**Six-axis collaborative robot arm for rental**

**Who and why**
A rental firm lends robot arms by the week to small factories for machine loading, packing and screwdriving. Units change hands often, get knocked, and are set up by people who don't program.

**Performance**
- Carries 5 kg at 610 mm from the shoulder axis, and 90 N briefly
- Every joint turns at 160°/s or more; base ±160°, tool ±300°
- Returns to a taught point within 0.1 mm
- Paths are taught at the arm by hand

**Handling and site**
- One person carries it: at most 9 kg, control included
- Nothing outside to snag
- 24 V DC, 150 W on average
- IP54: workshop dust and splashes

**Safety**
- Works beside people to ISO 10218-1; the stop still works after any single fault
- Without power it holds its load, and the tool drops no more than 20 mm
- A trapped person can force the unpowered arm away

**Must fit**
- The firm's stands: top 120 mm across, four M6 screws on a 95 mm circle at 40°, 140°, 220° and 320°
- Its grippers: six M4 screws evenly on a 49 mm circle, a 20 mm centring boss 1.2 mm high, and a six-pin M8 plug drawing up to 1.2 A at 24 V

**Service**
- Scuffed outer parts are changed at the customer's site
- A failed joint is replaced in the firm's workshop, without scrapping the arm

**Volume and cost**
- 1,500 a year
- Factory cost at most €4,000

**Maker**
A robot builder with assembly, test and a general machine shop. Its region supplies electronics, sheet metal, forgings, mouldings, extrusions, castings of every kind, composites, printed parts, gears, motors and bearings.

# The design

**What 5 kg at 610 mm asks of each joint**

With the arm level, 5 kg at 610 mm puts 5 × 9.81 × 0.61 = 30 N m on the shoulder. I estimate 16 N m more for the arm itself, so J2 holds about 46 N m. The same sum gives about 25 N m at the elbow and 8 N m at the first wrist joint, from which the tool face can stand √(110² + 79.5²) = 136 mm away. The brief 90 N load raises these to about 71, 40 and 14 N m. The links are 260 and 240 mm long, and the tool axis lies 110 mm beyond the first wrist axis: 610 mm together.

**A shoulder beside the column**

The usual layout stacks the shoulder on the base joint. With J1's drive and its wiring, the closed column reaches 192 mm, so an 81 mm barrel on top would have its axis at about 232 mm. I set the shoulder axis 86 mm out from the base axis instead, at 162.5 mm. The arm is 70 mm lower, at the price of a longer lever on J1's bearing and a heavily loaded neck. The neck is therefore solid except for a 10 × 20 mm way for the wires.

At the elbow, a fork would need a second bearing and would stop the forearm early. The links lie side by side instead, and the elbow runs from −160° to +145°.

**Three sizes of joint**

Belts from motors in the base would save moving mass, but they stretch and need tensioning. Planetary gears are cheaper, but one arcminute of backlash is 0.18 mm at 610 mm, over the 0.1 mm allowed. Each joint is therefore a self-contained module with a strain wave gear and a frameless motor.

One size throughout would be simplest to stock. I estimate the large module at 1.3 kg, the medium at 0.9 and the small at 0.57. Large ones everywhere would add about 2.6 kg and break the 9 kg limit. Three sizes do it: 70 mm for J1 and J2, 60 mm for J3, and 50 mm for J4 to J6.

- Large: 0.85 N m × 100 = 85 N m before losses, rated 60, peak 120.
- Medium: 0.52 × 80 = 42 N m, rated 30, peak 60.
- Small: 0.18 × 80 = 14 N m, rated 10, peak 23.

The next size down fails at J2 (30 against 46 N m) and at J3 (10 against 25). At 3,000 rpm the joints turn at 180 and 225°/s.

One crossed roller bearing carries each output. At J2's peak torque and full reach J1's sees 120 N m plus 120 / 0.61 × 0.086 = 17 N m of tilt. On its 53 mm pitch circle that is 2 × 137 / 0.053 = 5.2 kN, or 5.3 kN with the weight on it, against 6.6 kN static. J3's can fare worse. If the tool is blocked while the upper arm is upright and the forearm level, J1's peak torque tilts it with 120 × 350 / 436 = 96 N m, or 2 × 96 / 0.043 = 4.5 kN (4.7 with thrust and weight) against 5.2. With the tool nearer the base axis the bearings of J2, J3 and J4 would be overloaded, so the controller must limit J1's torque there to what keeps each within its static rating. For J1's bearing it must limit J2's torque in the same way when the tool is near the shoulder axis.

**Holding the load, and letting a person go**

A friction brake strong enough for J2 would be thick and heavy. A spring-driven pin that drops between the teeth of a star wheel on the motor shaft needs only an 8 mm solenoid. A rigid pin would shock the gear and trap a person, so the wheel sits on a friction ring. At J2 it slips at 1 N m × 100 = 100 N m, above the 71 N m load and below the gear's 120 N m peak. J3 slips at 52 N m and J4 at 20.

With six teeth the motor turns at most 60° before it is caught. That is 0.6° at J2 and 0.75° at J3 and J4, or about 13 mm at the tool.

**Wires through the middle**

Slip rings would allow endless turning, which nobody asks for, and they wear. The harness runs through an 8 mm bore in every joint and takes up the turns by winding. It has six power cores, three each way, and one signal cable. At 19 A peak each core carries 6.3 A. Only the signal cable passes J6, which turns ±360°.

A separate control cabinet would be a second item to carry and a cable to trip on. The controller is a 64 mm round board in the foot. Its connector panel sits between two of the stand's screws.

Either channel of the stop cuts motor power, gate drivers and brake current. Two resistors on the foot's bottom plate take back braking energy: 2 × 35² / 5.6 = 440 W. Two lit buttons at the tool record and replay a hand-guided path.

**Links that resist twist**

With the upper arm upright and the forearm level, J1's peak torque twists the upper arm with 120 × 350 / 436 = 96 N m. As an open trough with 3 mm walls, and ignoring the barrels' restraint, it would see 96,000 × 3 / 1,140 = 250 MPa, more than cast A356 bears. A screwed 2 mm aluminium plate closes it to a box of about 1,650 mm². The stress in the plate is then 96,000 / (2 × 1,650 × 2) = 15 MPa. Each M4 screw must pass 96,000 / (2 × 1,650) × 32 = 930 N by friction, or 6.2 kN of preload at 0.15; their grade and threads have still to be worked out for it. The forearm is closed the same way.

**Castings, mouldings and bar at 1,500 a year**

Milling the links from solid would miss the cost aim. Pressure dies cost too much for 1,500 sets, and the hollow base, shoulder and wrists need sand cores, which they don't take. All six links are gravity die castings in A356, machined at the seats and painted. The two arm links and their covers have 1° of draft.

Covers are injection moulded ABS, 2.2 mm thick. Most hold by catches, so a scuffed cover changes without undoing screws. Those on the shoulder, the two arm links and the last wrist have a notch for a lever; without one, their steep barbs would make them hard to free. The first wrist's cap has two screws. Sponge cord seals the seams, except at the shoulder's end cap, which sits in an O-ring.

Module housings are turned aluminium; output flanges, shafts and star wheels are 42CrMo4 steel. The tool flange is turned and milled from 6061 bar. Gear sets, motors, bearings, encoder rings, solenoids and connectors are bought.

**Building it, and getting a joint out again**

Each module is built and run in on the bench. It slides into its link and is held by eight radial screws, which a stretched rubber band hides and seals. The neighbouring link is screwed to the output from inside, but the tool flange by six radial screws. The harness is threaded joint by joint, then the tool flange, closing plates and covers go on. Apart from stuck-on thermal pads, only stator and rotor are bonded within a module, so it can be reopened once the motor's leads are unsoldered from the drive board.

**Check against the brief**

- 5 kg at 610 mm: met on torque, 46 against 60 N m rated at J2, 25 against 30 at J3 and 8 against 10 at J4, if the load's centre lies at the tool face. With it 50 mm further out, J3 can see 28 N m and J4 9.6, too close on an estimated arm weight: not shown until the links are weighed. 90 N briefly: met at the tool face, 71 against the 100 N m that J1's bearing allows J2, and 14 against 23 at J4.
- Speed: met, 180°/s at the slowest joints. Travel: met, ±178° at the base and ±360° at the tool.
- 0.1 mm repeatability: to be tested.
- Teaching by hand: to be tested with users.
- Mass: met, 7.8 of 9 kg with the controller; that leaves 1.2 kg for the stops, the brake release and the second means of holding the arm.
- Nothing outside to snag: met along the arm; the site's own leads and the aerial plug into the foot, and the gripper's lead at the tool.
- 24 V: met. 150 W average: to be tested; I expect 6 A, or 144 W.
- IP54 and ISO 10218-1: to be tested. Stop after a single fault: two channels, to be proved by test. But each joint has only one brake pin: if J2's sticks, the arm sinks, so a second means of holding it must be worked out before release.
- Load held without power: to be tested; J2's brake slips at 100 N m, against 71.
- Drop without power: about 13 mm from the teeth, plus the pin's falling time; to be tested. That is from rest: lowered at full speed, 5 kg alone slips J2's brake by ½ × 5 × (0.61 × 3.14)² / (100 − 46) = 0.17 rad, or 100 mm. If the firm's 20 mm holds in motion too, lowering must be slower.
- Forcing the arm away: missed. J1 slips at about 144 N at full reach, but needs 289 N at the elbow, and lifting the loaded arm takes (100 + 46) / 0.61 = 239 N at the tool. That is a weak spot. A battery-fed release within the trapped person's reach must draw back the brake pins, one joint at a time, and slow the loaded arm, which would otherwise fall onto the person; lifting then takes 46 / 0.61 = 75 N at the tool, or 46 / 0.26 = 177 N at the elbow, plus the drag of gear and motor. The pins need a stronger pull for this: J2's load presses on its pin, 16.8 mm from the motor's axis, with 46 / 100 / 0.0168 = 27 N, and at a friction of 0.15 on both tooth and guide that takes at least 8 N to draw, more than I expect of so small a 1.5 W solenoid. That a loaded pin comes free, and that the arm sinks slowly enough, has to be tested.
- Stand: met, 108 of 120 mm across foot and sockets, with its four holes on the 95 mm circle. Gripper: met, with six M4 threads on 49 mm, a 20 mm recess 1.5 mm deep, and 1.5 A available at the M8 socket.
- Scuffed outer parts: missed for the painted castings, which can't be changed on site. Shells over them would add moulds, width and mass, so I ask the rental firm: would touching up their paint on site do? Changing covers on site and joints in the workshop: to be tested. Plug shells must come off to pass the bores, so a joint change is slow.
- €4,000: not costed. Shared modules, gravity castings, moulded covers and the pin brake serve it.

Two open points and a hazard remain. The torques are high for gears this small, so the sets are made to order, and a maker has still to confirm the ratings used above. J1's bearing has a factor of only 1.2 at full reach and J3's 1.1, where handbooks ask 1.5 of roller bearings, and closer in those of J1 to J4 depend on the controller's torque limits. These have still to be written, for a factor of 1.5: at full reach J2 may then give 120 × 6.6 / 5.3 / 1.5 = 100 N m. There are no hard stops: the controller alone limits travel, and an unpowered arm forced too far would overwind its harness. J1 to J5 therefore need fixed stops, and J6 a trailing one for its two turns, all able to take a joint's peak torque and a run-in at full speed; they will cost some travel, of which the base has 18° to spare each way. Their place and their buffers have to be worked out: at J1 only 2.6 mm of the joint's face is free beside the clamp ring, the peak torque presses there with 120 / 0.038 = 3.2 kN, and 5 kg at full reach and speed bring ½ × 5 × (0.696 × 3.14)² = 12 J, to which the arm's own mass and J1's rotor add.

I have still to work the stops, the brake release and the second means of holding the arm into the model that follows, and it can't be released for building without all three. Nor can it be before the firm has answered about the paint.

design.py (build123d, millimetres) builds the pieces and their assembly, and ends with product, the parts list, where each made piece names the folder of its shop programs. Its other words: bodies: what moves as one, the first standing still; joins: how the copies of a body hold; joints: a tree, each at 0 in the pose drawn; stops: copies that meet at the end of a range; couples: gears, screws, belts and cables; cables: drawn only; order: each copy with the way it comes from, and how far; show: about six seconds of the product at work; stands: false if it is held, hung or bolted down; mounted: what a wall, door or bench holds; yearly: how many are made in a year; spec: the ratings, loads, sizes and flows of such a product; drives: what moves each axis; tools: tool points with their payload. Part 1 of 3:

FILE: design.py
"""Six-axis collaborative arm, 5 kg at 610 mm, with hollow strain wave joints and its controller in the foot."""

import math
from bisect import bisect
from functools import cache, partial
from itertools import accumulate, pairwise
from typing import NamedTuple

from build123d import *


# ---------------------------------------------------------------- axes
J1_Z = 94  # joint gap above the bench
J2_Z, J2_OUT = 162.5, 86  # shoulder axis: its height, and how far it stands off the base axis
UPPER_LENGTH, FORE_LENGTH = 260, 240
WRIST_SIDE, WRIST_LENGTH, TOOL_LENGTH = 59, 110, 79.5
J2_X, J3_X, J4_X = 16, 41.5, 21  # joint gaps, sideways from the base axis
J5_GAP, J6_GAP = 61, 51  # joint gaps, from the axis before
BASE_TURN, UPPER_LEAN, FORE_DROP = -59, 20, 30
GAP = 0.4  # between two links

# ---------------------------------------------------------------- fasteners
PITCH = {2: 0.4, 2.5: 0.45, 3: 0.5, 4: 0.7, 5: 0.8}
CLEARANCE = {2: 2.4, 2.5: 2.9, 3: 3.4, 4: 4.5, 5: 5.5, 6: 6.6}
CAP_HEAD = {2: 3.8, 2.5: 4.5, 3: 5.5, 4: 7, 5: 8.5}  # ISO 4762
SUNK_HEAD = {2: 4.48, 2.5: 5.6, 3: 6.72}  # ISO 10642
LOW_HEAD, LOW_HEIGHT = 5.7, 1.65  # ISO 7380 M3
CAP_KEY = {2: 1.5, 2.5: 2, 3: 2.5, 4: 3, 5: 4}
SUNK_KEY = {2: 1.3, 2.5: 1.5, 3: 2}
DOWEL_D, DOWEL_LENGTH, DOWEL_ANGLE = 3, 8, 15  # ISO 8734; clocks each link on its output flange
CLOCK_D, CLOCK_LENGTHS, CLOCK_IN, CLOCK_PLAY = 2, (14, 6), 3.5, 0.1  # dowels that clock a module's housings
LEAD_IN, PILOT_LEAD = 0.4, 0.3  # chamfers of seats, and of a module's short pilots
SLIP, PILOT, GLUE, PRESS = 0.04, 0.01, 0.06, 0.02  # on the diameter


# ---------------------------------------------------------------- joint modules
class Drive(NamedTuple):
    """A drive board. The link's harness plugs in at -x, power above and signals below; the bore's at -y and +y."""
    d: float
    link_mouth: float  # from the axis
    bore_mouth: float
    bore_pitch: float  # Molex Pico-Lock 2.0 in the wrist; Micro-Fit 3.0 in the arm, where the whole arm's current comes in
    signal_mouth: float
    brake_y: float  # the middle of the brake's socket, out of the bore plugs' way
    lead_r: float  # where the motor's leads come up, to be soldered into the board
    lead_d: float
    lead_pitch: float
    lead_hole: float  # in the rear plate
    solder_hole: float


WRIST_DRIVE, ARM_DRIVE = Drive(44, 19.5, 10, 2, 9, -6.3, 18.6, 1.2, 2.4, 1.9, 1), Drive(54, 24.5, 14.7, 3, 10, 5.7, 22.7, 2, 4, 3, 1.9)


class Clamp(NamedTuple):
    """The ring that holds the crossed roller bearing against the joint's tilting moment."""
    t: float
    screw: float
    length: float
    screws: int


class Module(NamedTuple):
    """Its origin is the face of the link that holds it; its output lies at -z, its drive board at +z."""
    d: float  # housing
    frame: int  # strain wave size: pitch circle in tenths of an inch
    ratio: int
    cup: float  # flexspline, from its boss to the circular spline
    spline: float  # width of the circular spline
    pilot: float  # its spigots
    boss: float  # flexspline boss
    boss_pcd: float
    boss_screw: float
    boss_screws: int
    tie_screws: int  # through motor housing and circular spline
    tie_length: float
    stack: float  # motor laminations
    stator_bore: float
    rotor_bore: float
    out_screw: float  # output flange to the next link
    out_screws: int
    side_screw: float  # radial, under the band
    side_length: float
    side_shift: float  # one of them stands out of step, so that the module goes into its link one way only
    motor_nm: float
    slip_nm: float  # at which the brake slips: over the heaviest load, under the gear's peak
    rated_nm: float
    peak_nm: float
    speed: float
    clamp: Clamp
    drive: Drive


SMALL = Module(50, 14, 80, 8, 6, 38, 23, 17, 3, 6, 8, 40, 12, 27, 20, 3, 6, 2.5, 6, 13, 0.18, 0.25, 10, 23, 225, Clamp(2, 2, 6, 8), WRIST_DRIVE)
MEDIUM = Module(60, 17, 80, 9.5, 6.5, 47, 27, 19.5, 4, 8, 16, 45, 14, 35, 26, 3, 8, 3, 8, 22.5, 0.52, 0.65, 30, 60, 225, Clamp(3, 2.5, 8, 16), ARM_DRIVE)
LARGE = Module(70, 20, 100, 11.5, 7.5, 56, 33, 24, 5, 8, 16, 45, 16, 43, 33, 4, 8, 3, 8, 15, 0.85, 1, 60, 120, 180, Clamp(3, 2.5, 8, 24), ARM_DRIVE)
SIZES = (SMALL, MEDIUM, LARGE)

ROLLER_WIDTH, ROLLER_SECTION, ROLLER_WALL = 8, 8, 4.5  # crossed roller bearing, and the housing round it
OUTER_NIP = 0.15  # its split outer ring stands proud of the housing by more than its width's tolerance, so that the clamp ring always shuts it
SHIM_T, INNER_NIP, END_FLOAT = 0.2, 0.02, 0.04  # shims are chosen to the measured bearings: for this nip on its inner ring, and this float of the motor shaft
CLAMP_OVER, CLAMP_LAP = 1.25, 2
FLANGE_FACE, FLANGE_UNDER, FLANGE_SHOULDER = -8, 2, 2.5  # output flange
OUT_INSET, OUT_LENGTH = 6, 8  # its screws, in from the housing's rim
HUB_T, BOSS_T, BOSS_LENGTH = 2, 3, 12  # inner clamp disc, flexspline boss, and their screws
HUB_SPIGOT, CUP_BORE = 1.5, 12  # the disc is centred in the bearing, and centres the flexspline
LIP_T, LIP_GRIP = 2, 0.2  # the lip seal, and its grip a side
SPIGOT, MOTOR_SPIGOT = 2, 1  # of circular spline and rear plate; of the motor housing
SIDE_SCREWS, SIDE_Z, SIDE_SUNK = 8, 5.5, 0.2  # radial screws
TIE_SCREW, MOTOR_WALL = 2.5, 5
WINDING, WINDING_ROOM, STATOR_RIM, AIR_GAP = 3, 0.8, 1.3, 0.4
BALL_BORE, BALL_D, BALL_WIDTH, BALL_LIP = 15, 21, 4, 19.4  # ball bearing 6702
SHAFT_BORE, SHAFT_SHOULDER, SHAFT_TAIL = 11, 17, 6.5
PRESSED_BORE = BALL_BORE - PRESS  # P6, of the wave generator and the motor's encoder ring
CAM_FLAT = 6.9  # from the axis; it drives the wave generator
TUBE_D, TUBE_BORE, TUBE_PLAY, TUBE_EDGE, TUBE_COLLAR, COLLAR_T = 10, 8, 0.03, 0.3, 11.5, 1
BUSH_D, BUSH_LENGTH, BUSH_PLAY, FELT_GRIP = 12, 4, 0.08, 0.3  # in the shaft's ends: a bush steadies the tube, a felt ring keeps the grease in
GROMMET_Z, GROMMET_LENGTH, GROMMET_GRIP = -4, 5, 0.3  # in the tube; its grip on the diameter
FRICTION_BORE, FRICTION_D, FRICTION_WIDTH, FRICTION_WAVES = 16, 17.5, 4, 20  # the sprung ring on which the star wheel slips
STAR_T, STAR_TIP, STAR_ROOT, STAR_TOOTH, STAR_TEETH, STAR_FILLET = 1.5, 17.5, 14.5, 4, 6, 2.5
STAR_HUB, STAR_LIFT, STAR_ROOM, STAR_PLAY = 21, 3.7, 0.5, 0.1  # its teeth lie above the windings and under the rear plate
PLATE_T, PLATE_BOSS_D, PLATE_BOSS = 4, 23, 5.2  # rear plate
BRAKE_R, BRAKE_D, BRAKE_LENGTH, BRAKE_THREAD, BRAKE_PITCH, BRAKE_PIN = 16.8, 8, 10, 5, 0.5, 3
BRAKE_STROKE, BRAKE_PLUG_X = 2, 9.9  # the middle of the brake's socket
MOTOR_RING_D, OUTPUT_RING_D, OUTPUT_RING_BORE = 25, 20, 9.4  # encoder rings
RING_SEAT, RING_TOP = 7, 8.7  # above the rear plate's underside; their faces lie 0.4 under the heads
POST_R, POST_ANGLES, POST_LENGTH, POST_FLATS, POST_STUD, POST_DEPTH = 18, (45, 135, 225, 315), 6, 4, 3, 4
BOARD_T, BOARD_SCREW, BOARD_SCREW_LENGTH, BOARD_HOLE = 1.6, 2, 5, 2.2
DRIVE_HOLE, DRIVE_NOTCH, LINER_T = 9, 9.4, 0.4
PEG_D, PEG_PITCH, PEG_BACK = 3, 10.7, 4.6  # of the Micro-Fit 43650-0600 socket; from its mouth
GAP_PAD, GAP_PAD_Y = (18, 6), 16.5  # under an arm board's bridge, between the encoder ring and the motor's leads
SEAT_DEPTH, RECESS_PLAY, WEB_T, WEB_HOLE = 12, 0.4, 4, 18  # in the links


def roller_d(m): return m.d - 2 * ROLLER_WALL
def roller_bore(m): return roller_d(m) - 2 * ROLLER_SECTION
def flange_d(m): return m.d - 2 * FLANGE_UNDER
def flange_back(m): return -m.clamp.t - 0.5
def stator_d(m): return m.d - 2 * MOTOR_WALL
def spline_z(m): return ROLLER_WIDTH + HUB_T + m.cup
def motor_z(m): return spline_z(m) + m.spline
def stack_z(m): return motor_z(m) + BALL_WIDTH + WINDING_ROOM + WINDING
def star_z(m): return stack_z(m) + m.stack + STAR_LIFT
def plate_z(m): return star_z(m) + STAR_T + STAR_ROOM
def board_z(m): return plate_z(m) + PLATE_T + POST_LENGTH


# ---------------------------------------------------------------- castings and covers
WALL, COVER_WALL = 3, 2.2
DRAFT = 1  # on beams, barrels and caps
LARGE_BARREL, MEDIUM_BARREL, SMALL_BARREL, TOOL_D = 81, 71, 59, 57
TICK_WIDTH, TICK_LENGTH, TICK_DEPTH = 1, 3, 0.3  # joint zero


class Band(NamedTuple):
    d: float
    seat: float
    width: float
    lip: float = 0.6  # wipes the next link's face


LARGE_BAND, MEDIUM_BAND, SMALL_BAND = Band(LARGE_BARREL, 78.5, 14), Band(MEDIUM_BARREL, 68.5, 14), Band(SMALL_BARREL, 55, 13)
WRIST_RING, TOOL_BAND = Band(TOOL_D, 54.6, 10.5), Band(TOOL_D, 55, 6.2, 0)
BAND_STRETCH, MOST_STRETCH = 0.02, 1.4  # of the diameter, and at most in mm


class Beam(NamedTuple):
    """A link along x, from one joint's axis to the next; z runs from the barrels toward the cover."""
    length: float
    radii: tuple  # of the two barrels, at the seam
    ends: tuple  # their faces
    blends: tuple  # barrel to beam
    face: float  # inner face
    edge: float  # its rounded edges
    seam: float
    top: float  # the cover's face
    seam_bend: float  # from here the seam falls toward the elbow,
    top_bend: float  # and from here the cover
    way: int  # which way the elbow lies
    catches: tuple
    lugs: tuple
    ribs: tuple
    screw: float  # of the plate that closes the trough,
    screws: tuple  # and the first one's place, their pitch and their number a side


UPPER = Beam(UPPER_LENGTH, (41.4, 36.2), (J2_X, J3_X + GAP), (8, 8), 54.5, 9, 84, 99.5, 210, 195, 1, (45, 110, 206), (56, 121, 196), (94, 190), 4, (62, 32, 6))
FORE = Beam(FORE_LENGTH, (36.5, 30.2), (-J3_X, -J4_X), (29, 8), 3.5, 13.5, 33.5, 46, 50, 50, -1, (65, 135, 205), (76, 124, 194), (100, 165), 3, (50, 33, 5))
BEAM_WAIST, BEND_R, COVER_EDGE = 0.15, 185, 9
RIB_T, RIB_HEIGHT, ROOM_BLEND = 3, 12, 23
DECK_T, DECK_UNDER, DECK_PLAY, DECK_END, DECK_SCREW_LENGTH = 2, 5.5, 0.6, 6, 12  # the closing plate makes a box of each beam
DECK_RELIEF = 3  # the bosses' threads begin this far down, so that the plate's screws stretch over more than their diameter
CATCH_WIDTH, CATCH_T, CATCH_PLAY, CATCH_LENGTH = 10, 1.8, 0.3, 15
CATCH_BARB, CATCH_NOSE, CATCH_RAMP = 0.8, 2.6, 75  # the seal can't cam so steep a ramp back; a lever in the cover's notch does
POCKET_D, POCKET_WIDTH, POCKET_DEPTH, POCKET_RUN = 16, 3, 1.2, 6  # for the catches
LUG_WIDTH, LUG_LENGTH, LUG_PLAY = 6, 3, 0.15  # take a push across a cover, so that its catches don't
NOTCH_WIDTH = 6  # for a lever
SEAL_LIP, SEAL_WIDTH, SEAL_ROOM, SEAL_CORD = 0.9, 1.4, 1, 1.5  # sponge cord in a rebate behind each cover's edge, squeezed by a third
CLIP_WIDTH, CLIP_T, CLIP_LEG, CLIP_TIE, CLIP_RISE = 9, 0.9, 6, 2.5, 2.2  # hold the harness on the ribs

FOOT_D, FOOT_RIM, FLARE_Z, FLARE_BLEND, POCKET_EDGE = 107, 9.5, 40.5, 8, 1.2
BOLT_PCD, BOLT_ANGLES, BOLT_POCKET, BOLT_SEAT = 95, (40, 140, 220, 320), 12, 7  # M6
BASE_WALL, BASE_FLOOR, BASE_MOUTH = 4, 8.5, 66
BOTTOM_D, BOTTOM_T, BOTTOM_Z, BOTTOM_PCD, BOTTOM_SCREWS = 80, 3, 0.3, 73, 4
PANEL_X, PANEL_Z, PANEL_SIDE, PANEL_T, PANEL_CORNER, PANEL_PITCH = -43, 62.5, 46, 2, 4, 39
GASKET_T, GASKET_SQUEEZED = 1, 0.8
BOTTOM_SUNK = BOTTOM_Z + BOTTOM_T + GASKET_SQUEEZED
PANEL_WINDOW, PANEL_WINDOW_R, SOCKET_PITCH, SOCKET_D, AERIAL_D = 37, 9, 19, 12, 6.35
FITTING_CORD, FITTING_GROOVE, AERIAL_RING = 1, 0.8, 6.5  # an O-ring under each fitting's shoulder, squeezed 20%
CONTROLLER_D, CONTROLLER_PCD, CONTROLLER_POSTS, CONTROLLER_LIFT = 64, 56, 4, 10
CONTROLLER_PLUGS = {"supply": (-24, -9.5), "arm": (17, 0), "bus": (25.5, 0), "io": (-4, 24), "network": (-21, 9.5), "switch": (-10, -13), "aerial": (4, -18)}
RESISTORS, RESISTOR_SCREW, RESISTOR_SOLDER_HOLE = ((-9, -4.5), (9, -4.5)), 3, 1.6  # the braking resistors are screwed to the bottom plate
RESISTOR_BODY, RESISTOR_HOLE, RESISTOR_PITCH, RESISTOR_REACH = (15.8, 20.7, 5), 6.2, 10.16, 17.5  # TO-247; from its screw to its bent leads

SHOULDER_TOP, SHOULDER_EDGE, CAP_SEAM, CAP_END, CAP_LEAN = 192, 14, 160.5, -39.5, 1
CAP_CORNER = 12  # the cap's seat sweeps up into the neck
NECK_ROOT, WEB_HAUNCH = 1.7, 2.5  # the column's wall thickens toward the neck, and the web toward its rim
WAY_X, WAY_Z, WAY_WIDTH, WAY_HEIGHT, WAY_CORNER = 2, 173, 10, 20, 4  # the neck is solid but for the harness's way
CATCH_FLAT, RELIEF_D, RELIEF_DEPTH = 38, 14, 16  # milled in the column's wall, so that the catches can bend beside the module
END_SEAM, END_TOP, END_EDGE = -3.5, -12, 7
END_BORE, END_SPIGOT, END_SPIGOT_T, END_PLAY, END_LEAD = 74, 4, 1.3, 0.55, 1.3  # an O-ring grips and seals its spigot
END_DEPTH, END_CORE = END_SPIGOT + 0.5, 71.6  # the spigot's bore is milled so deep, and stays as cored below
RING_BORE, RING_CORD, RING_GROOVE, RING_Z = 73, 1.5, 2, 2  # the O-ring, greased and squeezed 15%
NECK_DRAFT = 1.2
# y, bottom, top, far side, near side, fullness; the neck meets column and barrel without a blend
NECK = [(-84, 122.4, 202.6, -3.2, 14, 6), (-68, 123, 201.5, -4.5, 14, 5), (-52, 124, 198, -11, 15, 4.2),
        (-36, 124, 194.5, -22, 20, 3.8), (-20, 124, 192.6, -32, 30, 3.6), (-4, 124, 191, -36, 36, 3.6)]

WRIST_BLEND, WRIST_WAIST, WRIST_WEB = 4, 2.4, 3
SLANT_ANGLE, SLANT_Z, SLANT_END = 33, 52.5, -27  # the first wrist's cap lies across its corner
SLANT_RIM, SLANT_LEDGE, SLANT_BACK = 4, 1.5, 68
CROWN_D, CROWN_SHIFT, CROWN_BACK, CROWN_HEIGHT, CROWN_DOME = 46, -3, 7, 22, 9.8
CROWN_STEPS = (0.6, 0), (2, 3.6), (3.6, 4), (6.4, 8.2)  # in from its rim, and up
SLANT_SCREW, SLANT_SCREW_AT, SLANT_WELL, SLANT_PAD = 2.5, (-25, 22.5), 5.2, 4.9
HOOD_Z, HOOD_SWEEP, HOOD_RIM = 88, 100, 2.3  # the second wrist's cap: its seam is an arc, highest at the back
HOOD_D, HOOD_TOP, HOOD_STEP_D, HOOD_STEP, HOOD_DOME_D, HOOD_DOME = 53.6, 91, 36, 93.2, 13, 94.5
HOOD_STOP = 3, 3.5, 12  # ribs that keep it from sliding forward
TONGUE_ARC, TONGUE_Z, TONGUE_ROOT, TONGUE_SEAT = 80, 22, 30, 52.6  # holds the apron's foot behind the barrel's wall
SCOOP_R, SCOOP_DEPTH = 12, 3.2
APRON_X, APRON_Z, APRON_CORNER, APRON_PLAY = 9.7, 26, 5, 0.3
BADGE_WIDTH, BADGE_Z, BADGE_CORNER, BADGE_T = 17, 35.5, 5, 1.2  # its recess runs out through the hood's rim

TOOL_FACE = J6_GAP - TOOL_LENGTH
TOOL_BAND_Z = -8.3
TOOL_SCREW_Z, TOOL_SCREW, TOOL_SCREWS, TOOL_SCREW_LENGTH = -5.2, 2.5, 6, 8  # under the band
TOOL_SINK_CUTTER, TOOL_LIP_ROOT = 6, 0.5  # their countersink passes between the groove's walls; a chamfer backs the lip beside them
KEY_ANGLE, KEY_PROUD, KEY_ROOM, KEY_CORNER = 45, 2.2, 3.4, 1.25  # a radial dowel drives the flange
TOOL_ROOM_D, TOOL_FLOOR = 43, -22
TOOL_PCD, TOOL_HOLES, TOOL_THREAD, TOOL_RECESS_D, TOOL_RECESS = 49, 6, 4, 20, 1.5
BUTTON_Z, BUTTON_ANGLE, BUTTON_BOSS, BUTTON_CORNER, BUTTON_FACE, BUTTON_EDGE = -16.6, 67, 16.6, 4, 35.5, 1
BUTTON_D, BUTTON_THREAD, BUTTON_PITCH, BUTTON_RING = 15.5, 12, 0.75, 8
PLUG_D, PLUG_TIP, PLUG_RECESS_D, PLUG_EDGE, PLUG_SEAT, PLUG_PITCH = 8, 38, 12.5, 0.9, 25.5, 0.5  # M8 connector
TOOL_BOARD_D, TOOL_BOARD_R, TOOL_BOARD_ANGLE, TOOL_SPACER, TOOL_BOARD_SCREW = 34, 13.5, 118, 1.5, 6
TOOL_MOUTH, BUTTON_MOUTH, TOOL_ARM_MOUTH = 7.5, 14.5, 7  # of the sockets on the tool board, from the axis; the tool's and the arm's look inward

# ---------------------------------------------------------------- wiring
BEND = 3.3  # radius in diameters
CORE_D, CORES, CORE_PITCH, BUS_D = 1.3, 6, 2, 2.2  # the harness: three black and three red cores, one to a contact, and the signal cable
CORE_GAP, LAY_R, LAY_STEP, LAY_WAVE = 0.1, 2, 40, 120  # in a bore the cores lie round the cable, and wind out and back, which is their slack
PLUG_Z, WIRE_IN = 1.2, 3.5  # a wire's height over its board, and how far it goes into its plug
SIGNAL_D, TALL_PLUG, LOW_PLUG, POWER_PITCH = 0.6, 10, 3, 5

UP, DOWN = (Align.CENTER, Align.CENTER, Align.MIN), (Align.CENTER, Align.CENTER, Align.MAX)


# ---------------------------------------------------------------- features
def tan(degrees):
    return math.tan(math.radians(degrees))


def polar(r, degrees, z=0.0):
    return Vector(r * math.cos(math.radians(degrees)), r * math.sin(math.radians(degrees)), z)


def corners(section):
    """The corners of a half section; (r, z, c) is one with a chamfer c."""
    points = []
    for before, (r, z, *c), after in zip(section[-1:] + section[:-1], section, section[1:] + section[:1]):
        for other in (before, after) if c else ():
            way = Vector(other[0] - r, other[1] - z).normalized() * c[0]
            points.append((r + way.X, z + way.Y))
        points += [] if c else [(r, z)]
    return points


def half_section(section):
    with BuildSketch(Plane.XZ) as sketch:
        Polygon(*corners(section), align=None)
    return sketch.sketch


def turned(section):
    with BuildPart() as part:
        revolve(half_section(section), Axis.Z)
    return part.part


def ring(bore, d, z0, z1, edge=0):
    c = (edge,) if edge else ()
    return [(bore / 2, z0, *c * bool(bore)), (d / 2, z0, *c), (d / 2, z1, *c), (bore / 2, z1, *c * bool(bore))]


class Drilled(NamedTuple):
    d: float
    depth: float
    tap: float = 0
    thread: float = 0
    pitch: float = 0
    sink: float = 0
    reamed: bool = False
    through: bool = True
    cutter: float = 0  # the countersink's own diameter, where room is short


def clear(screw, depth, sink=0, cutter=0):
    return Drilled(CLEARANCE[screw], depth, sink=sink, cutter=cutter)


def tapped(screw, thread, through=False, pitch=0):
    pitch = pitch or PITCH[screw]
    return Drilled(screw - pitch, thread if through else thread + 3 * pitch, screw, thread, pitch, through=through)


def axial(pcd, count, z, start=0, up=True):
    """Mouths of a ring of holes; their z points out of the metal."""
    return [Rot(0, 0, start + k * 360 / count) * Pos(pcd / 2, 0, z) * Rot(0 if up else 180, 0, 0) for k in range(count)]


def radial(d, count, z, start=0):
    return [Rot(0, 0, start + k * 360 / count) * Pos(d / 2, 0, z) * Rot(0, 90, 0) for k in range(count)]


def drill(patterns):
    """Cuts each (mouths, hole) into the part that is being built."""
    for mouths, hole in patterns:
        r, mouth, over = hole.d / 2, max(hole.tap, hole.d) / 2, (hole.cutter - hole.sink) / 2 if hole.cutter else 0.3
        section = [(0, over), (hole.sink / 2 + over, over), (mouth, mouth - hole.sink / 2)] if hole.sink else [(0, over), (mouth, over)]
        if hole.through or hole.reamed:
            section += [(mouth, -hole.depth - 0.01), (0, -hole.depth - 0.01)]
        else:
            section += [(mouth, -hole.thread), (r, -hole.thread)] * bool(hole.tap) + [(r, -hole.depth), (0, -hole.depth - r / tan(59))]
        cutter = turned(section)
        with Locations(*mouths):
            add(cutter, mode=Mode.SUBTRACT)


def placed(at, patterns):
    return [([at * mouth for mouth in mouths], hole) for mouths, hole in patterns]


# ---------------------------------------------------------------- made pieces of a joint module
def clamp_mouths(m, z): return axial(m.d - ROLLER_WALL, m.clamp.screws, z, 180 / m.clamp.screws, up=False)
def tie_mouths(m, z): return axial(m.d - MOTOR_WALL, m.tie_screws, z, 180 / m.tie_screws)
def clock_mouth(m, z, up=True): return axial(m.d - MOTOR_WALL, 1, z, 180, up)
def boss_mouths(m, z): return axial(m.boss_pcd, m.boss_screws, z)
def out_mouths(m, z, up=False): return axial(m.d - 2 * OUT_INSET, m.out_screws, z, up=up)
def dowel_mouth(m, z, up=False): return axial(m.d - 2 * OUT_INSET, 1, z, DOWEL_ANGLE, up)
def key_mouth(d): return radial(d, 1, (FLANGE_FACE + flange_back(SMALL)) / 2, KEY_ANGLE)
def lead_mouths(m, z): return [Pos(k * m.drive.lead_pitch, m.drive.lead_r, z) for k in (-1, 0, 1)]
def post_mouths(z): return [Pos(polar(POST_R, a, z)) for a in POST_ANGLES]


CLOCK_SEAT = Drilled(CLOCK_D - PRESS, CLOCK_IN + 1, reamed=True, through=False)


def side_mouths(m, d):
    """The one on the link's side is out of step, so that drill and driver pass the link's other barrel."""
    first, *rest = radial(d, SIDE_SCREWS, SIDE_Z, 180)
    return [Rot(0, 0, m.side_shift) * first, *rest]


def gear_housing_section(m):
    r, seat, back = (m.d - SLIP) / 2, roller_d(m) / 2, spline_z(m)
    return [(seat, OUTER_NIP, LEAD_IN), (r, OUTER_NIP, LEAD_IN), (r, back, LEAD_IN), (m.pilot / 2, back, PILOT_LEAD), (m.pilot / 2, ROLLER_WIDTH), (seat, ROLLER_WIDTH)]


def gear_housing_holes(m):
    tie = m.tie_length - (plate_z(m) + PLATE_T - spline_z(m))
    return [(clamp_mouths(m, OUTER_NIP), tapped(m.clamp.screw, m.clamp.length - m.clamp.t + 0.6)),
            (tie_mouths(m, spline_z(m)), tapped(TIE_SCREW, round(tie + 0.8, 1))),
            (clock_mouth(m, spline_z(m)), CLOCK_SEAT),
            (side_mouths(m, m.d - SLIP), tapped(m.side_screw, ROLLER_WALL + 0.3, through=True))]


def make_gear_housing(m):
    with BuildPart() as housing:
        revolve(half_section(gear_housing_section(m)), Axis.Z)
        drill(gear_housing_holes(m))
    return housing.part


def clamp_ring_section(m):
    return ring(roller_d(m) - 2 * CLAMP_LAP, m.d + 2 * CLAMP_OVER, -m.clamp.t, 0)


def clamp_ring_holes(m):
    return [(clamp_mouths(m, -m.clamp.t), clear(m.clamp.screw, m.clamp.t, SUNK_HEAD[m.clamp.screw]))]


def make_clamp_ring(m):
    """Presses the crossed roller bearing's split outer ring shut; its rim stops the module on the link's face."""
    with BuildPart() as clamp:
        revolve(half_section(clamp_ring_section(m)), Axis.Z)
        drill(clamp_ring_holes(m))
    return clamp.part


def hub_z(): return ROLLER_WIDTH - HUB_SPIGOT - INNER_NIP


def output_flange_section(m):
    bore, r, seat, back = TUBE_D / 2, (flange_d(m) - SLIP) / 2, roller_bore(m) / 2, flange_back(m)
    return [(bore, FLANGE_FACE, LEAD_IN), (r, FLANGE_FACE, LEAD_IN), (r, back, LEAD_IN), (seat + FLANGE_SHOULDER, back),
            (seat + FLANGE_SHOULDER, 0, LEAD_IN), (seat, 0), (seat, hub_z(), LEAD_IN), (bore, hub_z(), LEAD_IN)]


def output_flange_holes(m):
    disc = flange_back(m) - FLANGE_FACE
    holes = [(out_mouths(m, FLANGE_FACE), tapped(m.out_screw, disc, through=True)),
             (dowel_mouth(m, FLANGE_FACE), Drilled(DOWEL_D - PRESS, disc, reamed=True)),
             (boss_mouths(m, hub_z()), tapped(m.boss_screw, BOSS_LENGTH - HUB_SPIGOT - HUB_T - BOSS_T + 1.3))]
    if m is SMALL:  # for the tool flange
        holes += [(radial(flange_d(m) - SLIP, TOOL_SCREWS, TOOL_SCREW_Z, 180 / TOOL_SCREWS), tapped(TOOL_SCREW, 4.5)),
                  (key_mouth(flange_d(m) - SLIP), Drilled(DOWEL_D - PRESS, DOWEL_LENGTH - KEY_PROUD + 1, reamed=True, through=False))]
    return holes


def make_output_flange(m):
    with BuildPart() as flange:
        revolve(half_section(output_flange_section(m)), Axis.Z)
        drill(output_flange_holes(m))
    return flange.part


def clamp_disc_section(m):
    bore, spigot, pilot, r = TUBE_D / 2 + 0.1, (roller_bore(m) - PRESS) / 2, (CUP_BORE - PRESS) / 2, roller_bore(m) / 2 + FLANGE_SHOULDER
    low, shim, top = ROLLER_WIDTH - HUB_SPIGOT, ROLLER_WIDTH + SHIM_T, ROLLER_WIDTH + HUB_T
    return [(bore, low), (spigot, low, 0.3), (spigot, shim), (r, shim), (r, top), (pilot, top), (pilot, top + HUB_SPIGOT), (bore, top + HUB_SPIGOT)]


def clamp_disc_holes(m):
    return [(boss_mouths(m, ROLLER_WIDTH + HUB_T), clear(m.boss_screw, HUB_T + HUB_SPIGOT))]


def make_clamp_disc(m):
    """Clamps the crossed roller bearing's inner ring through a shim, under the flexspline's screws."""
    with BuildPart() as disc:
        revolve(half_section(clamp_disc_section(m)), Axis.Z)
        drill(clamp_disc_holes(m))
    return disc.part


def motor_housing_section(m):
    r, seat, front, back, floor = m.d / 2 - 0.15, (stator_d(m) + GLUE) / 2, motor_z(m), plate_z(m) + SPIGOT, motor_z(m) + BALL_WIDTH
    return [(BALL_LIP / 2, front - MOTOR_SPIGOT), ((m.pilot - PILOT) / 2, front - MOTOR_SPIGOT, 0.2), ((m.pilot - PILOT) / 2, front), (r, front, LEAD_IN),
            (r, back, LEAD_IN), (seat, back, PILOT_LEAD), (seat, stack_z(m)), (seat - STATOR_RIM, stack_z(m)), (seat - STATOR_RIM, floor),
            (BALL_D / 2, floor, LEAD_IN), (BALL_D / 2, front), (BALL_LIP / 2, front)]


def motor_housing_holes(m):
    back = plate_z(m) + SPIGOT
    return [(tie_mouths(m, back), Drilled(TIE_SCREW + 0.2, back - motor_z(m))), (clock_mouth(m, back), CLOCK_SEAT),
            (clock_mouth(m, motor_z(m), up=False), Drilled(CLOCK_D + CLOCK_PLAY, CLOCK_LENGTHS[0] - CLOCK_IN - m.spline + 1, through=False))]


def make_motor_housing(m):
    with BuildPart() as housing:
        revolve(half_section(motor_housing_section(m)), Axis.Z)
        drill(motor_housing_holes(m))
    return housing.part


def motor_shaft_section(m):
    bore, bush, journal, seat = SHAFT_BORE / 2, BUSH_D / 2, (BALL_BORE + PRESS / 2) / 2, (m.rotor_bore - GLUE) / 2
    nose, front, tail = spline_z(m), motor_z(m) + BALL_WIDTH, plate_z(m) + SHAFT_TAIL
    return [(bush, nose, 0.3), (journal, nose, LEAD_IN), (journal, front), (SHAFT_SHOULDER / 2, front), (SHAFT_SHOULDER / 2, stack_z(m) - 1.5),
            (seat + 1, stack_z(m) - 1.5), (seat + 1, stack_z(m)), (seat, stack_z(m)), (seat, stack_z(m) + m.stack, 0.2),
            (FRICTION_BORE / 2, stack_z(m) + m.stack), (FRICTION_BORE / 2, plate_z(m)), (journal, plate_z(m)), (journal, tail, LEAD_IN),
            (bush, tail, 0.3), (bush, tail - BUSH_LENGTH), (bore, tail - BUSH_LENGTH), (bore, nose + BUSH_LENGTH), (bush, nose + BUSH_LENGTH)]


def make_motor_shaft(m):
    """Its two shoulders carry the wave generator's thrust, either way, through the ball bearings into the housings' lips."""
    with BuildPart() as shaft:
        revolve(half_section(motor_shaft_section(m)), Axis.Z)
        with Locations((0, CAM_FLAT - SLIP / 2, motor_z(m))):
            Box(BALL_BORE, 3, 2 * m.spline, align=(Align.CENTER, Align.MIN, Align.MAX), mode=Mode.SUBTRACT)
    return shaft.part


def rear_plate_section(m):
    """From its underside, which enters the motor housing."""
    r, spigot, seat = m.d / 2 - 0.15, (stator_d(m) + GLUE - PILOT) / 2, BALL_WIDTH + SHIM_T + END_FLOAT
    return [(BALL_D / 2, 0, LEAD_IN), (spigot, 0, 0.2), (spigot, SPIGOT), (r, SPIGOT), (r, PLATE_T), (PLATE_BOSS_D / 2, PLATE_T),
            (PLATE_BOSS_D / 2, PLATE_BOSS), (BALL_LIP / 2, PLATE_BOSS), (BALL_LIP / 2, seat), (BALL_D / 2, seat)]


def rear_plate_holes(m):
    return [(tie_mouths(m, PLATE_T), Drilled(TIE_SCREW + 0.2, PLATE_T - SPIGOT)),
            (clock_mouth(m, PLATE_T), Drilled(CLOCK_D + CLOCK_PLAY, PLATE_T - SPIGOT)),
            (post_mouths(PLATE_T), tapped(BOARD_SCREW, PLATE_T, through=True)),
            ([Pos(BRAKE_R, 0, PLATE_T)], tapped(BRAKE_THREAD, PLATE_T, through=True, pitch=BRAKE_PITCH)),
            (lead_mouths(m, PLATE_T), Drilled(m.drive.lead_hole, PLATE_T))]


def make_rear_plate(m):
    """Holds the rear ball bearing, the brake's solenoid and the drive board."""
    with BuildPart() as plate:
        revolve(half_section(rear_plate_section(m)), Axis.Z)
        drill(rear_plate_holes(m))
    return plate.part


def cable_tube_section(m):
    bore, seat, r, neck = TUBE_BORE / 2, (TUBE_D + PRESS) / 2, (TUBE_D - TUBE_PLAY) / 2, (OUTPUT_RING_BORE + PRESS) / 2
    end, shoulder, top = FLANGE_FACE - COLLAR_T, plate_z(m) + RING_SEAT, plate_z(m) + RING_TOP
    return [(bore, end, TUBE_EDGE), (TUBE_COLLAR / 2, end), (TUBE_COLLAR / 2, FLANGE_FACE), (seat, FLANGE_FACE), (seat, hub_z()), (r, hub_z() + 0.5),
            (r, shoulder), (neck, shoulder), (neck, top, 0.15), (bore, top, TUBE_EDGE)]


def make_cable_tube(m):
    """Brings the output's angle back to the board, and keeps the cables off the motor shaft. It is pressed in up to its collar, and can be pressed out."""
    with BuildPart() as tube:
        revolve(half_section(cable_tube_section(m)), Axis.Z)
    return tube.part


def d_hole(d, flat):
    with BuildSketch() as hole:
        Circle(d / 2)
        split(bisect_by=Plane.XZ.offset(-flat))
    return hole.sketch


def star_wheel_section():
    """From the underside of its teeth. Its lip lies between the friction ring and the rear bearing's inner ring."""
    low, top, lip = STAR_PLAY - STAR_LIFT, STAR_T + STAR_ROOM - STAR_PLAY, FRICTION_WIDTH - STAR_LIFT + 4 * STAR_PLAY
    bore = (FRICTION_BORE + STAR_PLAY) / 2
    return [(FRICTION_D / 2, low, LEAD_IN), (STAR_HUB / 2, low), (STAR_HUB / 2, 0), (STAR_TIP, 0), (STAR_TIP, STAR_T), (SHAFT_SHOULDER / 2, STAR_T),
            (SHAFT_SHOULDER / 2, top), (bore, top), (bore, lip), (FRICTION_D / 2, lip)]


def make_star_wheel():
    """The brake's pin drops between its teeth. It then slips on its friction ring until the joint stands, or when the arm is forced by hand."""
    with BuildPart() as wheel:
        revolve(half_section(star_wheel_section()), Axis.Z)
        with BuildSketch() as gaps:
            Circle(2 * STAR_TIP)
            Circle(STAR_ROOT, mode=Mode.SUBTRACT)
            with PolarLocations(STAR_TIP, STAR_TEETH, 180 / STAR_TEETH):
                Rectangle(3 * (STAR_TIP - STAR_ROOT), STAR_TOOTH, mode=Mode.SUBTRACT)
            fillet(gaps.vertices().filter_by(lambda v: math.isclose(Vector(v).length, STAR_ROOT)), STAR_FILLET)
        extrude(amount=STAR_T, mode=Mode.SUBTRACT)
    return wheel.part


def make_drive_board(drive):
    with BuildPart() as board:
        with BuildSketch():
            Circle(drive.d / 2)
            Circle(DRIVE_HOLE / 2, mode=Mode.SUBTRACT)
            with Locations((BRAKE_R + DRIVE_NOTCH, 0)):  # round the solenoid
                SlotCenterToCenter(2 * DRIVE_NOTCH, DRIVE_NOTCH, mode=Mode.SUBTRACT)
            with Locations(*post_mouths(0)):
                Circle(BOARD_HOLE / 2, mode=Mode.SUBTRACT)
            with Locations((0, drive.lead_r)), GridLocations(drive.lead_pitch, 0, 3, 1):
                Circle(drive.solder_hole / 2, mode=Mode.SUBTRACT)
            if drive is ARM_DRIVE:
                with Locations((0, -drive.bore_mouth - PEG_BACK)), GridLocations(PEG_PITCH, 0, 2, 1):
                    Circle(PEG_D / 2, mode=Mode.SUBTRACT)
        extrude(amount=BOARD_T)
    return board.part


def make_band(band):
    """Seals the radial screws; its lip closes the joint's gap."""
    r, bore = band.d / 2, band.seat - min(math.ceil(10 * BAND_STRETCH * band.seat + 0.1) / 10, MOST_STRETCH)
    with BuildPart() as rubber:
        revolve(half_section(ring(bore, band.d, 0, band.width)), Axis.Z)
        if band.lip:
            revolve(half_section([(r - 1.2, 0), (r - 0.75, -band.lip), (r - 0.5, -band.lip), (r - 0.5, 0)]), Axis.Z)
    return rubber.part


def lip_seal_section(m):
    lip, r = roller_bore(m) / 2 + FLANGE_SHOULDER - LIP_GRIP, roller_d(m) / 2 - CLAMP_LAP + LIP_GRIP
    return [(lip, -0.4), (lip, -1.2), (lip + 0.9, -LIP_T), (r, -LIP_T), (r, -0.2), (r - 1.1, -0.2), (r - 1.2, -1.1), (lip + 1.4, -1.1), (lip + 0.7, -0.4)]


def make_lip_seal(m):
    """Sits in the clamp ring, runs on the output flange and keeps the grease in."""
    with BuildPart() as seal:
        revolve(half_section(lip_seal_section(m)), Axis.Z)
    return seal.part


# ---------------------------------------------------------------- bought pieces of a joint module
def make_roller_outer_ring(m):
    p, mid, v = (roller_d(m) - ROLLER_SECTION) / 2 + 0.25, ROLLER_WIDTH / 2, 2.1
    return turned([(p, 0), (roller_d(m) / 2, 0, LEAD_IN), (roller_d(m) / 2, ROLLER_WIDTH, LEAD_IN), (p, ROLLER_WIDTH), (p, mid + v), (p + v, mid), (p, mid - v)])


def make_roller_inner_ring(m):
    """The crossed rollers are one ridge on this ring."""
    p, mid, v = (roller_d(m) - ROLLER_SECTION) / 2, ROLLER_WIDTH / 2, 2.1
    return turned([(roller_bore(m) / 2, 0, LEAD_IN), (p - 0.25, 0), (p - 0.25, mid - v), (p, mid - v), (p + v, mid), (p, mid + v), (p - 0.25, mid + v),
                   (p - 0.25, ROLLER_WIDTH), (roller_bore(m) / 2, ROLLER_WIDTH, LEAD_IN)])


def make_circular_spline(m):
    """Its fine teeth are a smooth bore."""
    teeth, r, front, back = 1.27 * m.frame + 0.05, m.d / 2 - 0.1, spline_z(m), motor_z(m)
    with BuildPart() as spline:
        revolve(half_section([(teeth, front - SPIGOT), ((m.pilot - PILOT) / 2, front - SPIGOT, 0.2), ((m.pilot - PILOT) / 2, front), (r, front, LEAD_IN),
                              (r, back, LEAD_IN), (m.pilot / 2, back), (m.pilot / 2, back - MOTOR_SPIGOT - 0.2), (teeth, back - MOTOR_SPIGOT - 0.2)]), Axis.Z)
        drill([(tie_mouths(m, back), Drilled(TIE_SCREW + 0.2, m.spline)), (clock_mouth(m, back), Drilled(CLOCK_D + CLOCK_PLAY, m.spline))])
    return spline.part


def make_flexspline(m):
    r, t, low, top = 1.27 * m.frame - 0.1, 0.45, ROLLER_WIDTH + HUB_T, motor_z(m) - MOTOR_SPIGOT - 0.5
    with BuildPart() as cup:
        revolve(half_section([(CUP_BORE / 2, low, 0.3), (m.boss / 2, low), (m.boss / 2, low + 0.6), (r - 0.2, low + 0.6, 1.5), (r - 0.2, spline_z(m) - 1.5),
                              (r, spline_z(m) - 1), (r, top), (r - 0.2 - t, top), (r - 0.2 - t, low + 0.6 + t, 1.25), (m.boss / 2, low + 0.6 + t),
                              (m.boss / 2, low + BOSS_T), (CUP_BORE / 2, low + BOSS_T)]), Axis.Z)
        drill([(boss_mouths(m, low + BOSS_T), clear(m.boss_screw, BOSS_T))])
    return cup.part


def make_wave_generator(m):
    """Cam and thin ball bearing; the few tenths of its oval aren't drawn."""
    r, ball, low, top = 1.27 * m.frame - 0.85, 0.18 * m.frame, spline_z(m), motor_z(m) - MOTOR_SPIGOT - 0.7
    track = r - 1 - ball / 2
    with BuildPart() as cam:
        revolve(half_section([(0, low), (r, low, 0.3), (r, top, 0.3), (track + 0.4 * ball, top), (track + 0.4 * ball, (low + top) / 2),
                              (track - 0.4 * ball, (low + top) / 2), (track - 0.4 * ball, top), (SHAFT_SHOULDER / 2, top),
                              (SHAFT_SHOULDER / 2, motor_z(m)), (0, motor_z(m))]), Axis.Z)
        extrude(d_hole(PRESSED_BORE, CAM_FLAT), motor_z(m), mode=Mode.SUBTRACT)
    return cam.part


def make_stator(m):
    with BuildPart() as stack:
        revolve(half_section(ring(m.stator_bore, stator_d(m), 0, m.stack)), Axis.Z)
        with PolarLocations(m.stator_bore / 2, 18):  # slot mouths
            Box(2.4, 1.2, m.stack, align=UP, mode=Mode.SUBTRACT)
    return stack.part


def make_windings(m):
    """The end turns at both ends of the stack, joined through its slot mouths."""
    bore, d = m.stator_bore + 1, stator_d(m) - 2 * STATOR_RIM - 0.6
    with BuildPart() as windings:
        revolve(half_section([(bore / 2, -WINDING, 0.8), (d / 2, -WINDING, 0.8), (d / 2, 0), (bore / 2, 0)]), Axis.Z)
        revolve(half_section([(bore / 2, m.stack), (d / 2, m.stack), (d / 2, m.stack + WINDING, 0.8), (bore / 2, m.stack + WINDING, 0.8)]), Axis.Z)
        with PolarLocations(m.stator_bore / 2 + 0.85, 18):
            Box(0.6, 1, m.stack, align=UP)
    return windings.part

def make_rotor(m):
    r = m.stator_bore / 2 - AIR_GAP
    with BuildPart() as rotor:
        revolve(half_section(ring(m.rotor_bore, 2 * r, 0, m.stack)), Axis.Z)
        with PolarLocations(r, 20):  # between the magnets
            Box(3, 0.5, m.stack, align=UP, mode=Mode.SUBTRACT)
    return rotor.part


def make_ball_inner_ring():
    return turned([(BALL_BORE / 2, 0, 0.2), (8.6, 0), (8.6, 1), (9.3, 1.3), (9.3, BALL_WIDTH - 1.3), (8.6, BALL_WIDTH - 1), (8.6, BALL_WIDTH), (BALL_BORE / 2, BALL_WIDTH, 0.2)])


def make_ball_outer_ring():
    """With its two seals."""
    return turned([(9.6, 0), (BALL_D / 2, 0, 0.2), (BALL_D / 2, BALL_WIDTH, 0.2), (9.6, BALL_WIDTH), (9.6, BALL_WIDTH - 0.3), (8.65, BALL_WIDTH - 0.3),
                   (8.65, BALL_WIDTH - 0.9), (9.35, BALL_WIDTH - 1.2), (9.35, 1.2), (8.65, 0.9), (8.65, 0.3), (9.6, 0.3)])


def make_shim(bore, d):
    return turned(ring(bore, d, 0, SHIM_T))


def make_friction_ring():
    """A split band of spring steel; its waves, drawn solid, press into the star wheel's hub."""
    wave = (FRICTION_D - FRICTION_BORE) / 2
    with BuildPart() as band:
        with BuildSketch():
            Circle(FRICTION_BORE / 2 + 0.2)
            with PolarLocations(FRICTION_BORE / 2, FRICTION_WAVES, 180 / FRICTION_WAVES):
                Circle(wave + 0.15)
            Circle((FRICTION_D + 3 * PRESS) / 2, mode=Mode.INTERSECT)
            Circle((FRICTION_BORE - PRESS) / 2, mode=Mode.SUBTRACT)
            Rectangle(FRICTION_D, 0.4, align=(Align.MIN, Align.CENTER), mode=Mode.SUBTRACT)
        extrude(amount=FRICTION_WIDTH)
    return band.part


def make_bush():
    return turned(ring(TUBE_D + BUSH_PLAY, BUSH_D + 2 * PRESS, 0, BUSH_LENGTH, 0.3))


def make_felt_ring():
    return turned(ring(TUBE_D - FELT_GRIP, BUSH_D + FELT_GRIP, 0, BUSH_LENGTH))


def make_solenoid():
    """Screws into the rear plate. Without current its spring pushes the pin 2 mm out, into the star wheel."""
    bore = BRAKE_PIN / 2 + 0.03
    return turned([(bore, -PLATE_T), (BRAKE_THREAD / 2, -PLATE_T, 0.3), (BRAKE_THREAD / 2, 0), (BRAKE_D / 2, 0), (BRAKE_D / 2, BRAKE_LENGTH, 0.4),
                   (0, BRAKE_LENGTH), (0, BRAKE_LENGTH - 2), (bore + 0.7, BRAKE_LENGTH - 2), (bore + 0.7, 1), (bore, 1)])


def make_brake_pin():
    """Drawn back, as it is while the arm has power."""
    return turned([(0, -PLATE_T), (BRAKE_PIN / 2, -PLATE_T, 0.3), (BRAKE_PIN / 2, 1 + BRAKE_STROKE), (BRAKE_PIN / 2 + 0.67, 1 + BRAKE_STROKE),
                   (BRAKE_PIN / 2 + 0.67, BRAKE_LENGTH - 2), (0, BRAKE_LENGTH - 2)])


def make_motor_ring():
    """A fine multipole track on a steel hub. Its field dies away within a millimetre or two, so each head reads its own ring only."""
    hub, bore, track = PLATE_BOSS + 0.4, PRESSED_BORE / 2, OUTPUT_RING_D / 2 + 0.4
    return turned([(bore, BALL_WIDTH, 0.3), (SHAFT_SHOULDER / 2, BALL_WIDTH), (SHAFT_SHOULDER / 2, hub), (MOTOR_RING_D / 2, hub), (MOTOR_RING_D / 2, RING_TOP),
                   (track, RING_TOP), (track, SHAFT_TAIL), (bore, SHAFT_TAIL)])


def make_output_ring():
    """Two fine tracks, one pole pair apart, give the joint's angle over a whole turn."""
    return turned(ring(OUTPUT_RING_BORE - PRESS / 2, OUTPUT_RING_D, RING_SEAT, RING_TOP))  # N6


# ---------------------------------------------------------------- standard parts
def make_cap_screw(d, length):
    with BuildPart() as screw:
        revolve(half_section([(0, -length), (d / 2, -length, 0.12 * d), (d / 2, 0), (CAP_HEAD[d] / 2, 0), (CAP_HEAD[d] / 2, d, 0.1 * d), (0, d)]), Axis.Z)
        with BuildSketch(Plane.XY.offset(d)):
            RegularPolygon(CAP_KEY[d] / 2, 6, major_radius=False)
        extrude(amount=-0.55 * d, mode=Mode.SUBTRACT)
    return screw.part


def make_sunk_screw(d, length):
    with BuildPart() as screw:
        revolve(half_section([(0, -length), (d / 2, -length, 0.1 * d), (d / 2, (d - SUNK_HEAD[d]) / 2), (SUNK_HEAD[d] / 2, 0), (0, 0)]), Axis.Z)
        with BuildSketch():
            RegularPolygon(SUNK_KEY[d] / 2, 6, major_radius=False)
        extrude(amount=-0.44 * d, mode=Mode.SUBTRACT)
    return screw.part


def make_button_screw(d, length):
    with BuildPart() as screw:
        with BuildSketch(Plane.XZ):
            with BuildLine():
                shank = Polyline((0.4 * d, LOW_HEIGHT), (0, LOW_HEIGHT), (0, -length), (0.38 * d, -length), (d / 2, 0.12 * d - length),
                                 (d / 2, 0), (LOW_HEAD / 2, 0), (LOW_HEAD / 2, 0.25))
                RadiusArc(shank @ 0, shank @ 1, 1.1 * d)
            make_face()
        revolve(axis=Axis.Z)
        with BuildSketch(Plane.XY.offset(LOW_HEIGHT)):
            RegularPolygon(SUNK_KEY[d] / 2, 6, major_radius=False)
        extrude(amount=-0.35 * d, mode=Mode.SUBTRACT)
    return screw.part


def make_dowel(d, length):
    return turned(ring(0, d, 0, length, 0.1 * d))


def make_standoff(length):
    with BuildPart() as post:
        with BuildSketch():
            RegularPolygon(POST_FLATS / 2, 6, major_radius=False)
        extrude(amount=length)
        Cylinder(BOARD_SCREW / 2, POST_STUD, align=DOWN)
        with Locations((0, 0, length)):
            Hole(BOARD_SCREW / 2, POST_DEPTH)
    return post.part


def make_lead_sleeve(drive):
    """Lines a hole in the rear plate, whose back lies on z = 0."""
    bore, r, collar = drive.lead_d / 2 + 0.05, drive.lead_hole / 2 + 0.08, drive.lead_hole / 2 + 0.2
    return turned([(bore, -PLATE_T), (r, -PLATE_T), (r, 0), (collar, 0), (collar, 0.5), (bore, 0.5)])


def make_liner():
    """Keeps the harness off the edge of a drive board's hole; the board's underside lies on z = 0."""
    bore, r, top = TUBE_BORE / 2, (DRIVE_HOLE + 2 * PRESS) / 2, BOARD_T + LINER_T
    return turned([(bore, 0), (r, 0, 0.2), (r, BOARD_T), (r + 0.5, BOARD_T), (r + 0.5, top, 0.2), (bore, top, 0.5)])


def make_gap_pad():
    """Takes the bridge's heat to the rear plate; the transistors and shunts sink into it."""
    with BuildPart() as pad:
        Box(*GAP_PAD, POST_LENGTH, align=UP)
    return pad.part


def make_grommet():
    """Grips the harness in the cable tube; the cores lie toward +x."""
    arc = (CORES - 1) * LAY_STEP
    with BuildPart() as grommet:
        revolve(half_section(ring(0, TUBE_BORE + GROMMET_GRIP, GROMMET_Z, GROMMET_Z + GROMMET_LENGTH, 0.5)), Axis.Z)
        with BuildSketch():
            Circle(BUS_D / 2)
            SlotArc(CenterArc((0, 0), LAY_R, -arc / 2, arc, mode=Mode.PRIVATE), CORE_D)
        extrude(amount=GROMMET_LENGTH, both=True, mode=Mode.SUBTRACT)
    return grommet.part


def make_cable_clip():
    """Grips a rib, whose top lies on z = 0; its tie is drawn closed round the harness."""
    wide, grip = BUS_D + CORES * (CORE_D + CORE_GAP) + 0.2, RIB_T / 2 - 0.05
    with BuildPart() as clip:
        with BuildSketch(Plane.XZ):
            side = [(grip + CLIP_T, CLIP_T), (grip + CLIP_T + 0.4, -CLIP_LEG), (grip + CLIP_LEG * tan(2), -CLIP_LEG), (grip, 0)]
            Polygon(*side, *((-x, z) for x, z in reversed(side)), align=None)
        extrude(amount=CLIP_WIDTH / 2, both=True)
        with BuildSketch(Plane.YZ), Locations((0, CLIP_RISE)):
            SlotOverall(wide + 2 * CLIP_T, 2 * (CLIP_RISE - CLIP_T / 2))
            SlotOverall(wide, BUS_D, mode=Mode.SUBTRACT)
        extrude(amount=CLIP_TIE / 2, both=True)
    return clip.part


def make_o_ring(bore, cord):
    with BuildPart() as seal:
        Torus((bore + cord) / 2, cord / 2)
    return seal.part


def make_spacer():
    return turned(ring(BOARD_HOLE, POST_FLATS, 0, TOOL_SPACER))


def make_braking_resistor():
    """Its screw is the origin. Its leads are bent up and soldered into the controller board."""
    with BuildPart() as resistor:
        with Locations((0, -RESISTOR_HOLE)):
            Box(*RESISTOR_BODY, align=(Align.CENTER, Align.MIN, Align.MIN))
        Hole(CLEARANCE[RESISTOR_SCREW] / 2)
        with BuildSketch(*[Plane.YZ.offset(side * RESISTOR_PITCH / 2) for side in (1, -1)]):
            with BuildLine():
                FilletPolyline((RESISTOR_REACH - 4, 2.5), (RESISTOR_REACH, 2.5), (RESISTOR_REACH, CONTROLLER_LIFT + BOARD_T + 1), radius=1)
            trace(line_width=0.6)
        extrude(amount=0.6, both=True)
    return resistor.part


def make_panel_nut(d, flats):
    with BuildPart() as nut:
        with BuildSketch():
            RegularPolygon(flats / 2, 6, major_radius=False)
            Circle(d / 2, mode=Mode.SUBTRACT)
        extrude(amount=2.5)
    return nut.part


def shoulder_seat(thread_d, ring_bore):
    """The underside of a panel fitting's shoulder, with the groove for its O-ring."""
    r = ring_bore / 2 + 1.2 * FITTING_CORD
    return [(thread_d / 2, FITTING_GROOVE), (r, FITTING_GROOVE), (r, 0)]


def make_panel_socket(pins):
    """M12 socket, fitted from the front; its shoulder lies on z = 0."""
    with BuildPart() as socket:
        revolve(half_section([(0, -12), (4.5, -12), (4.5, -8), (SOCKET_D / 2, -8, 0.4), *shoulder_seat(SOCKET_D, SOCKET_D), (8, 0), (8, 2, 0.4),
                              (6, 2), (6, 9, 0.5), (4.6, 9), (4.6, 2), (0, 2)]), Axis.Z)
        with Locations((0, 0, 2)), PolarLocations(2.7 if pins < 12 else 3.5, pins):
            Cylinder(1 if pins == 2 else 0.35, 5.5, align=UP)
    return socket.part


def make_power_switch():
    return turned([(0, -14), (4.5, -14), (4.5, -9), (SOCKET_D / 2, -9, 0.4), *shoulder_seat(SOCKET_D, SOCKET_D), (8, 0), (8, 1.5, 0.6),
                   (4.6, 1.5), (4.6, 0.8), (4.3, 0.8), (4.3, 1.8, 0.3), (0, 1.8)])


def make_aerial_socket():
    """SMA bulkhead socket."""
    return turned([(0, -9), (1.5, -9), (1.5, -6), (AERIAL_D / 2, -6, 0.3), *shoulder_seat(AERIAL_D, AERIAL_RING), (5, 0), (5, 1.5),
                   (AERIAL_D / 2, 1.5), (AERIAL_D / 2, 8, 0.3), (2.3, 8), (2.3, 6), (0, 6)])


def make_teach_button():
    """Its bezel lies on z = 0; the lit ring lies in a groove in its face."""
    r = BUTTON_RING / 2
    return turned([(0, -15), (4, -15), (4, -12), (BUTTON_THREAD / 2, -12, 0.4), (BUTTON_THREAD / 2, 0), (BUTTON_D / 2, 0), (BUTTON_D / 2, 1, 0.3),
                   (r + 0.4, 1), (r + 0.4, 0.4), (r - 0.4, 0.4), (r - 0.4, 1), (0, 1)])


def make_lit_ring():
    return turned(ring(BUTTON_RING - 0.8, BUTTON_RING + 0.8, 0.4, 1))


def make_tool_socket():
    """Six-pin M8 socket; its collar lies on z = 0."""
    tip = PLUG_TIP - PLUG_SEAT
    with BuildPart() as socket:
        revolve(half_section([(0, -7), (2.8, -7), (2.8, -4), (PLUG_D / 2, -4, 0.3), (PLUG_D / 2, 0), (5, 0), (5, 2, 0.4), (PLUG_D / 2, 2),
                              (PLUG_D / 2, tip, 0.4), (2.6, tip), (2.6, tip - 7), (0, tip - 7)]), Axis.Z)
        with Locations((0, 0, 2)), PolarLocations(5, 2):  # for a pin key
            Box(1.8, 1.5, 1.2, align=DOWN, mode=Mode.SUBTRACT)
    return socket.part


def make_socket_insert():
    tip = PLUG_TIP - PLUG_SEAT
    with BuildPart() as insert:
        revolve(half_section(ring(0, 5.2, tip - 7, tip - 0.6)), Axis.Z)
        with Locations((0, 0, tip)), PolarLocations(1.6, 6):
            Hole(0.35, 5)
    return insert.part


# ---------------------------------------------------------------- where the links meet their modules
def seat_cut(m, band, depth=SEAT_DEPTH + 2):
    """What is machined off a barrel that holds a module: its bore, its face and the band's seat."""
    with BuildPart() as cut:
        revolve(half_section([(0, -3), (band.d / 2 + 3, -3), (band.d / 2 + 3, band.width), (band.seat / 2, band.width), (band.seat / 2, 0, 0.3),
                              (m.d / 2, 0, LEAD_IN), (m.d / 2, depth), (0, depth)]), Axis.Z)
    return cut.part


def seat_holes(m, band):
    wall = (band.seat - m.d) / 2
    return [(side_mouths(m, band.seat), clear(m.side_screw, wall + 0.3, SUNK_HEAD[m.side_screw] + 2 * SIDE_SUNK))]


def recess_d(m):
    return m.d + 2 * (CLAMP_OVER + RECESS_PLAY)


def socket_cut(m):
    """The pilot for an output flange, and room for the clamp ring."""
    pilot, recess, back = flange_d(m) / 2, recess_d(m) / 2, flange_back(m)
    return turned([(0, FLANGE_FACE), (pilot, FLANGE_FACE), (pilot, back, LEAD_IN), (recess, back), (recess, 1), (0, 1)])


def socket_holes(m, web):
    return [(out_mouths(m, FLANGE_FACE, up=True), clear(m.out_screw, web)),
            (dowel_mouth(m, FLANGE_FACE, up=True), Drilled(DOWEL_D + PRESS, web, reamed=True))]


def ticks(marks, run=0.2):
    """Zero marks, each (frame, r, z): on the +y side of a barrel, from z on."""
    mark = Box(TICK_WIDTH, 2, TICK_LENGTH + run, align=(Align.CENTER, Align.MIN, Align.MAX), mode=Mode.PRIVATE)
    return [at * Pos(0, r - TICK_DEPTH, z + TICK_LENGTH) * mark for at, r, z in marks]


def chord(r, width):
    """How far from a barrel's axis the corners of a catch or lug meet its wall."""
    return math.sqrt(r ** 2 - (width / 2) ** 2)
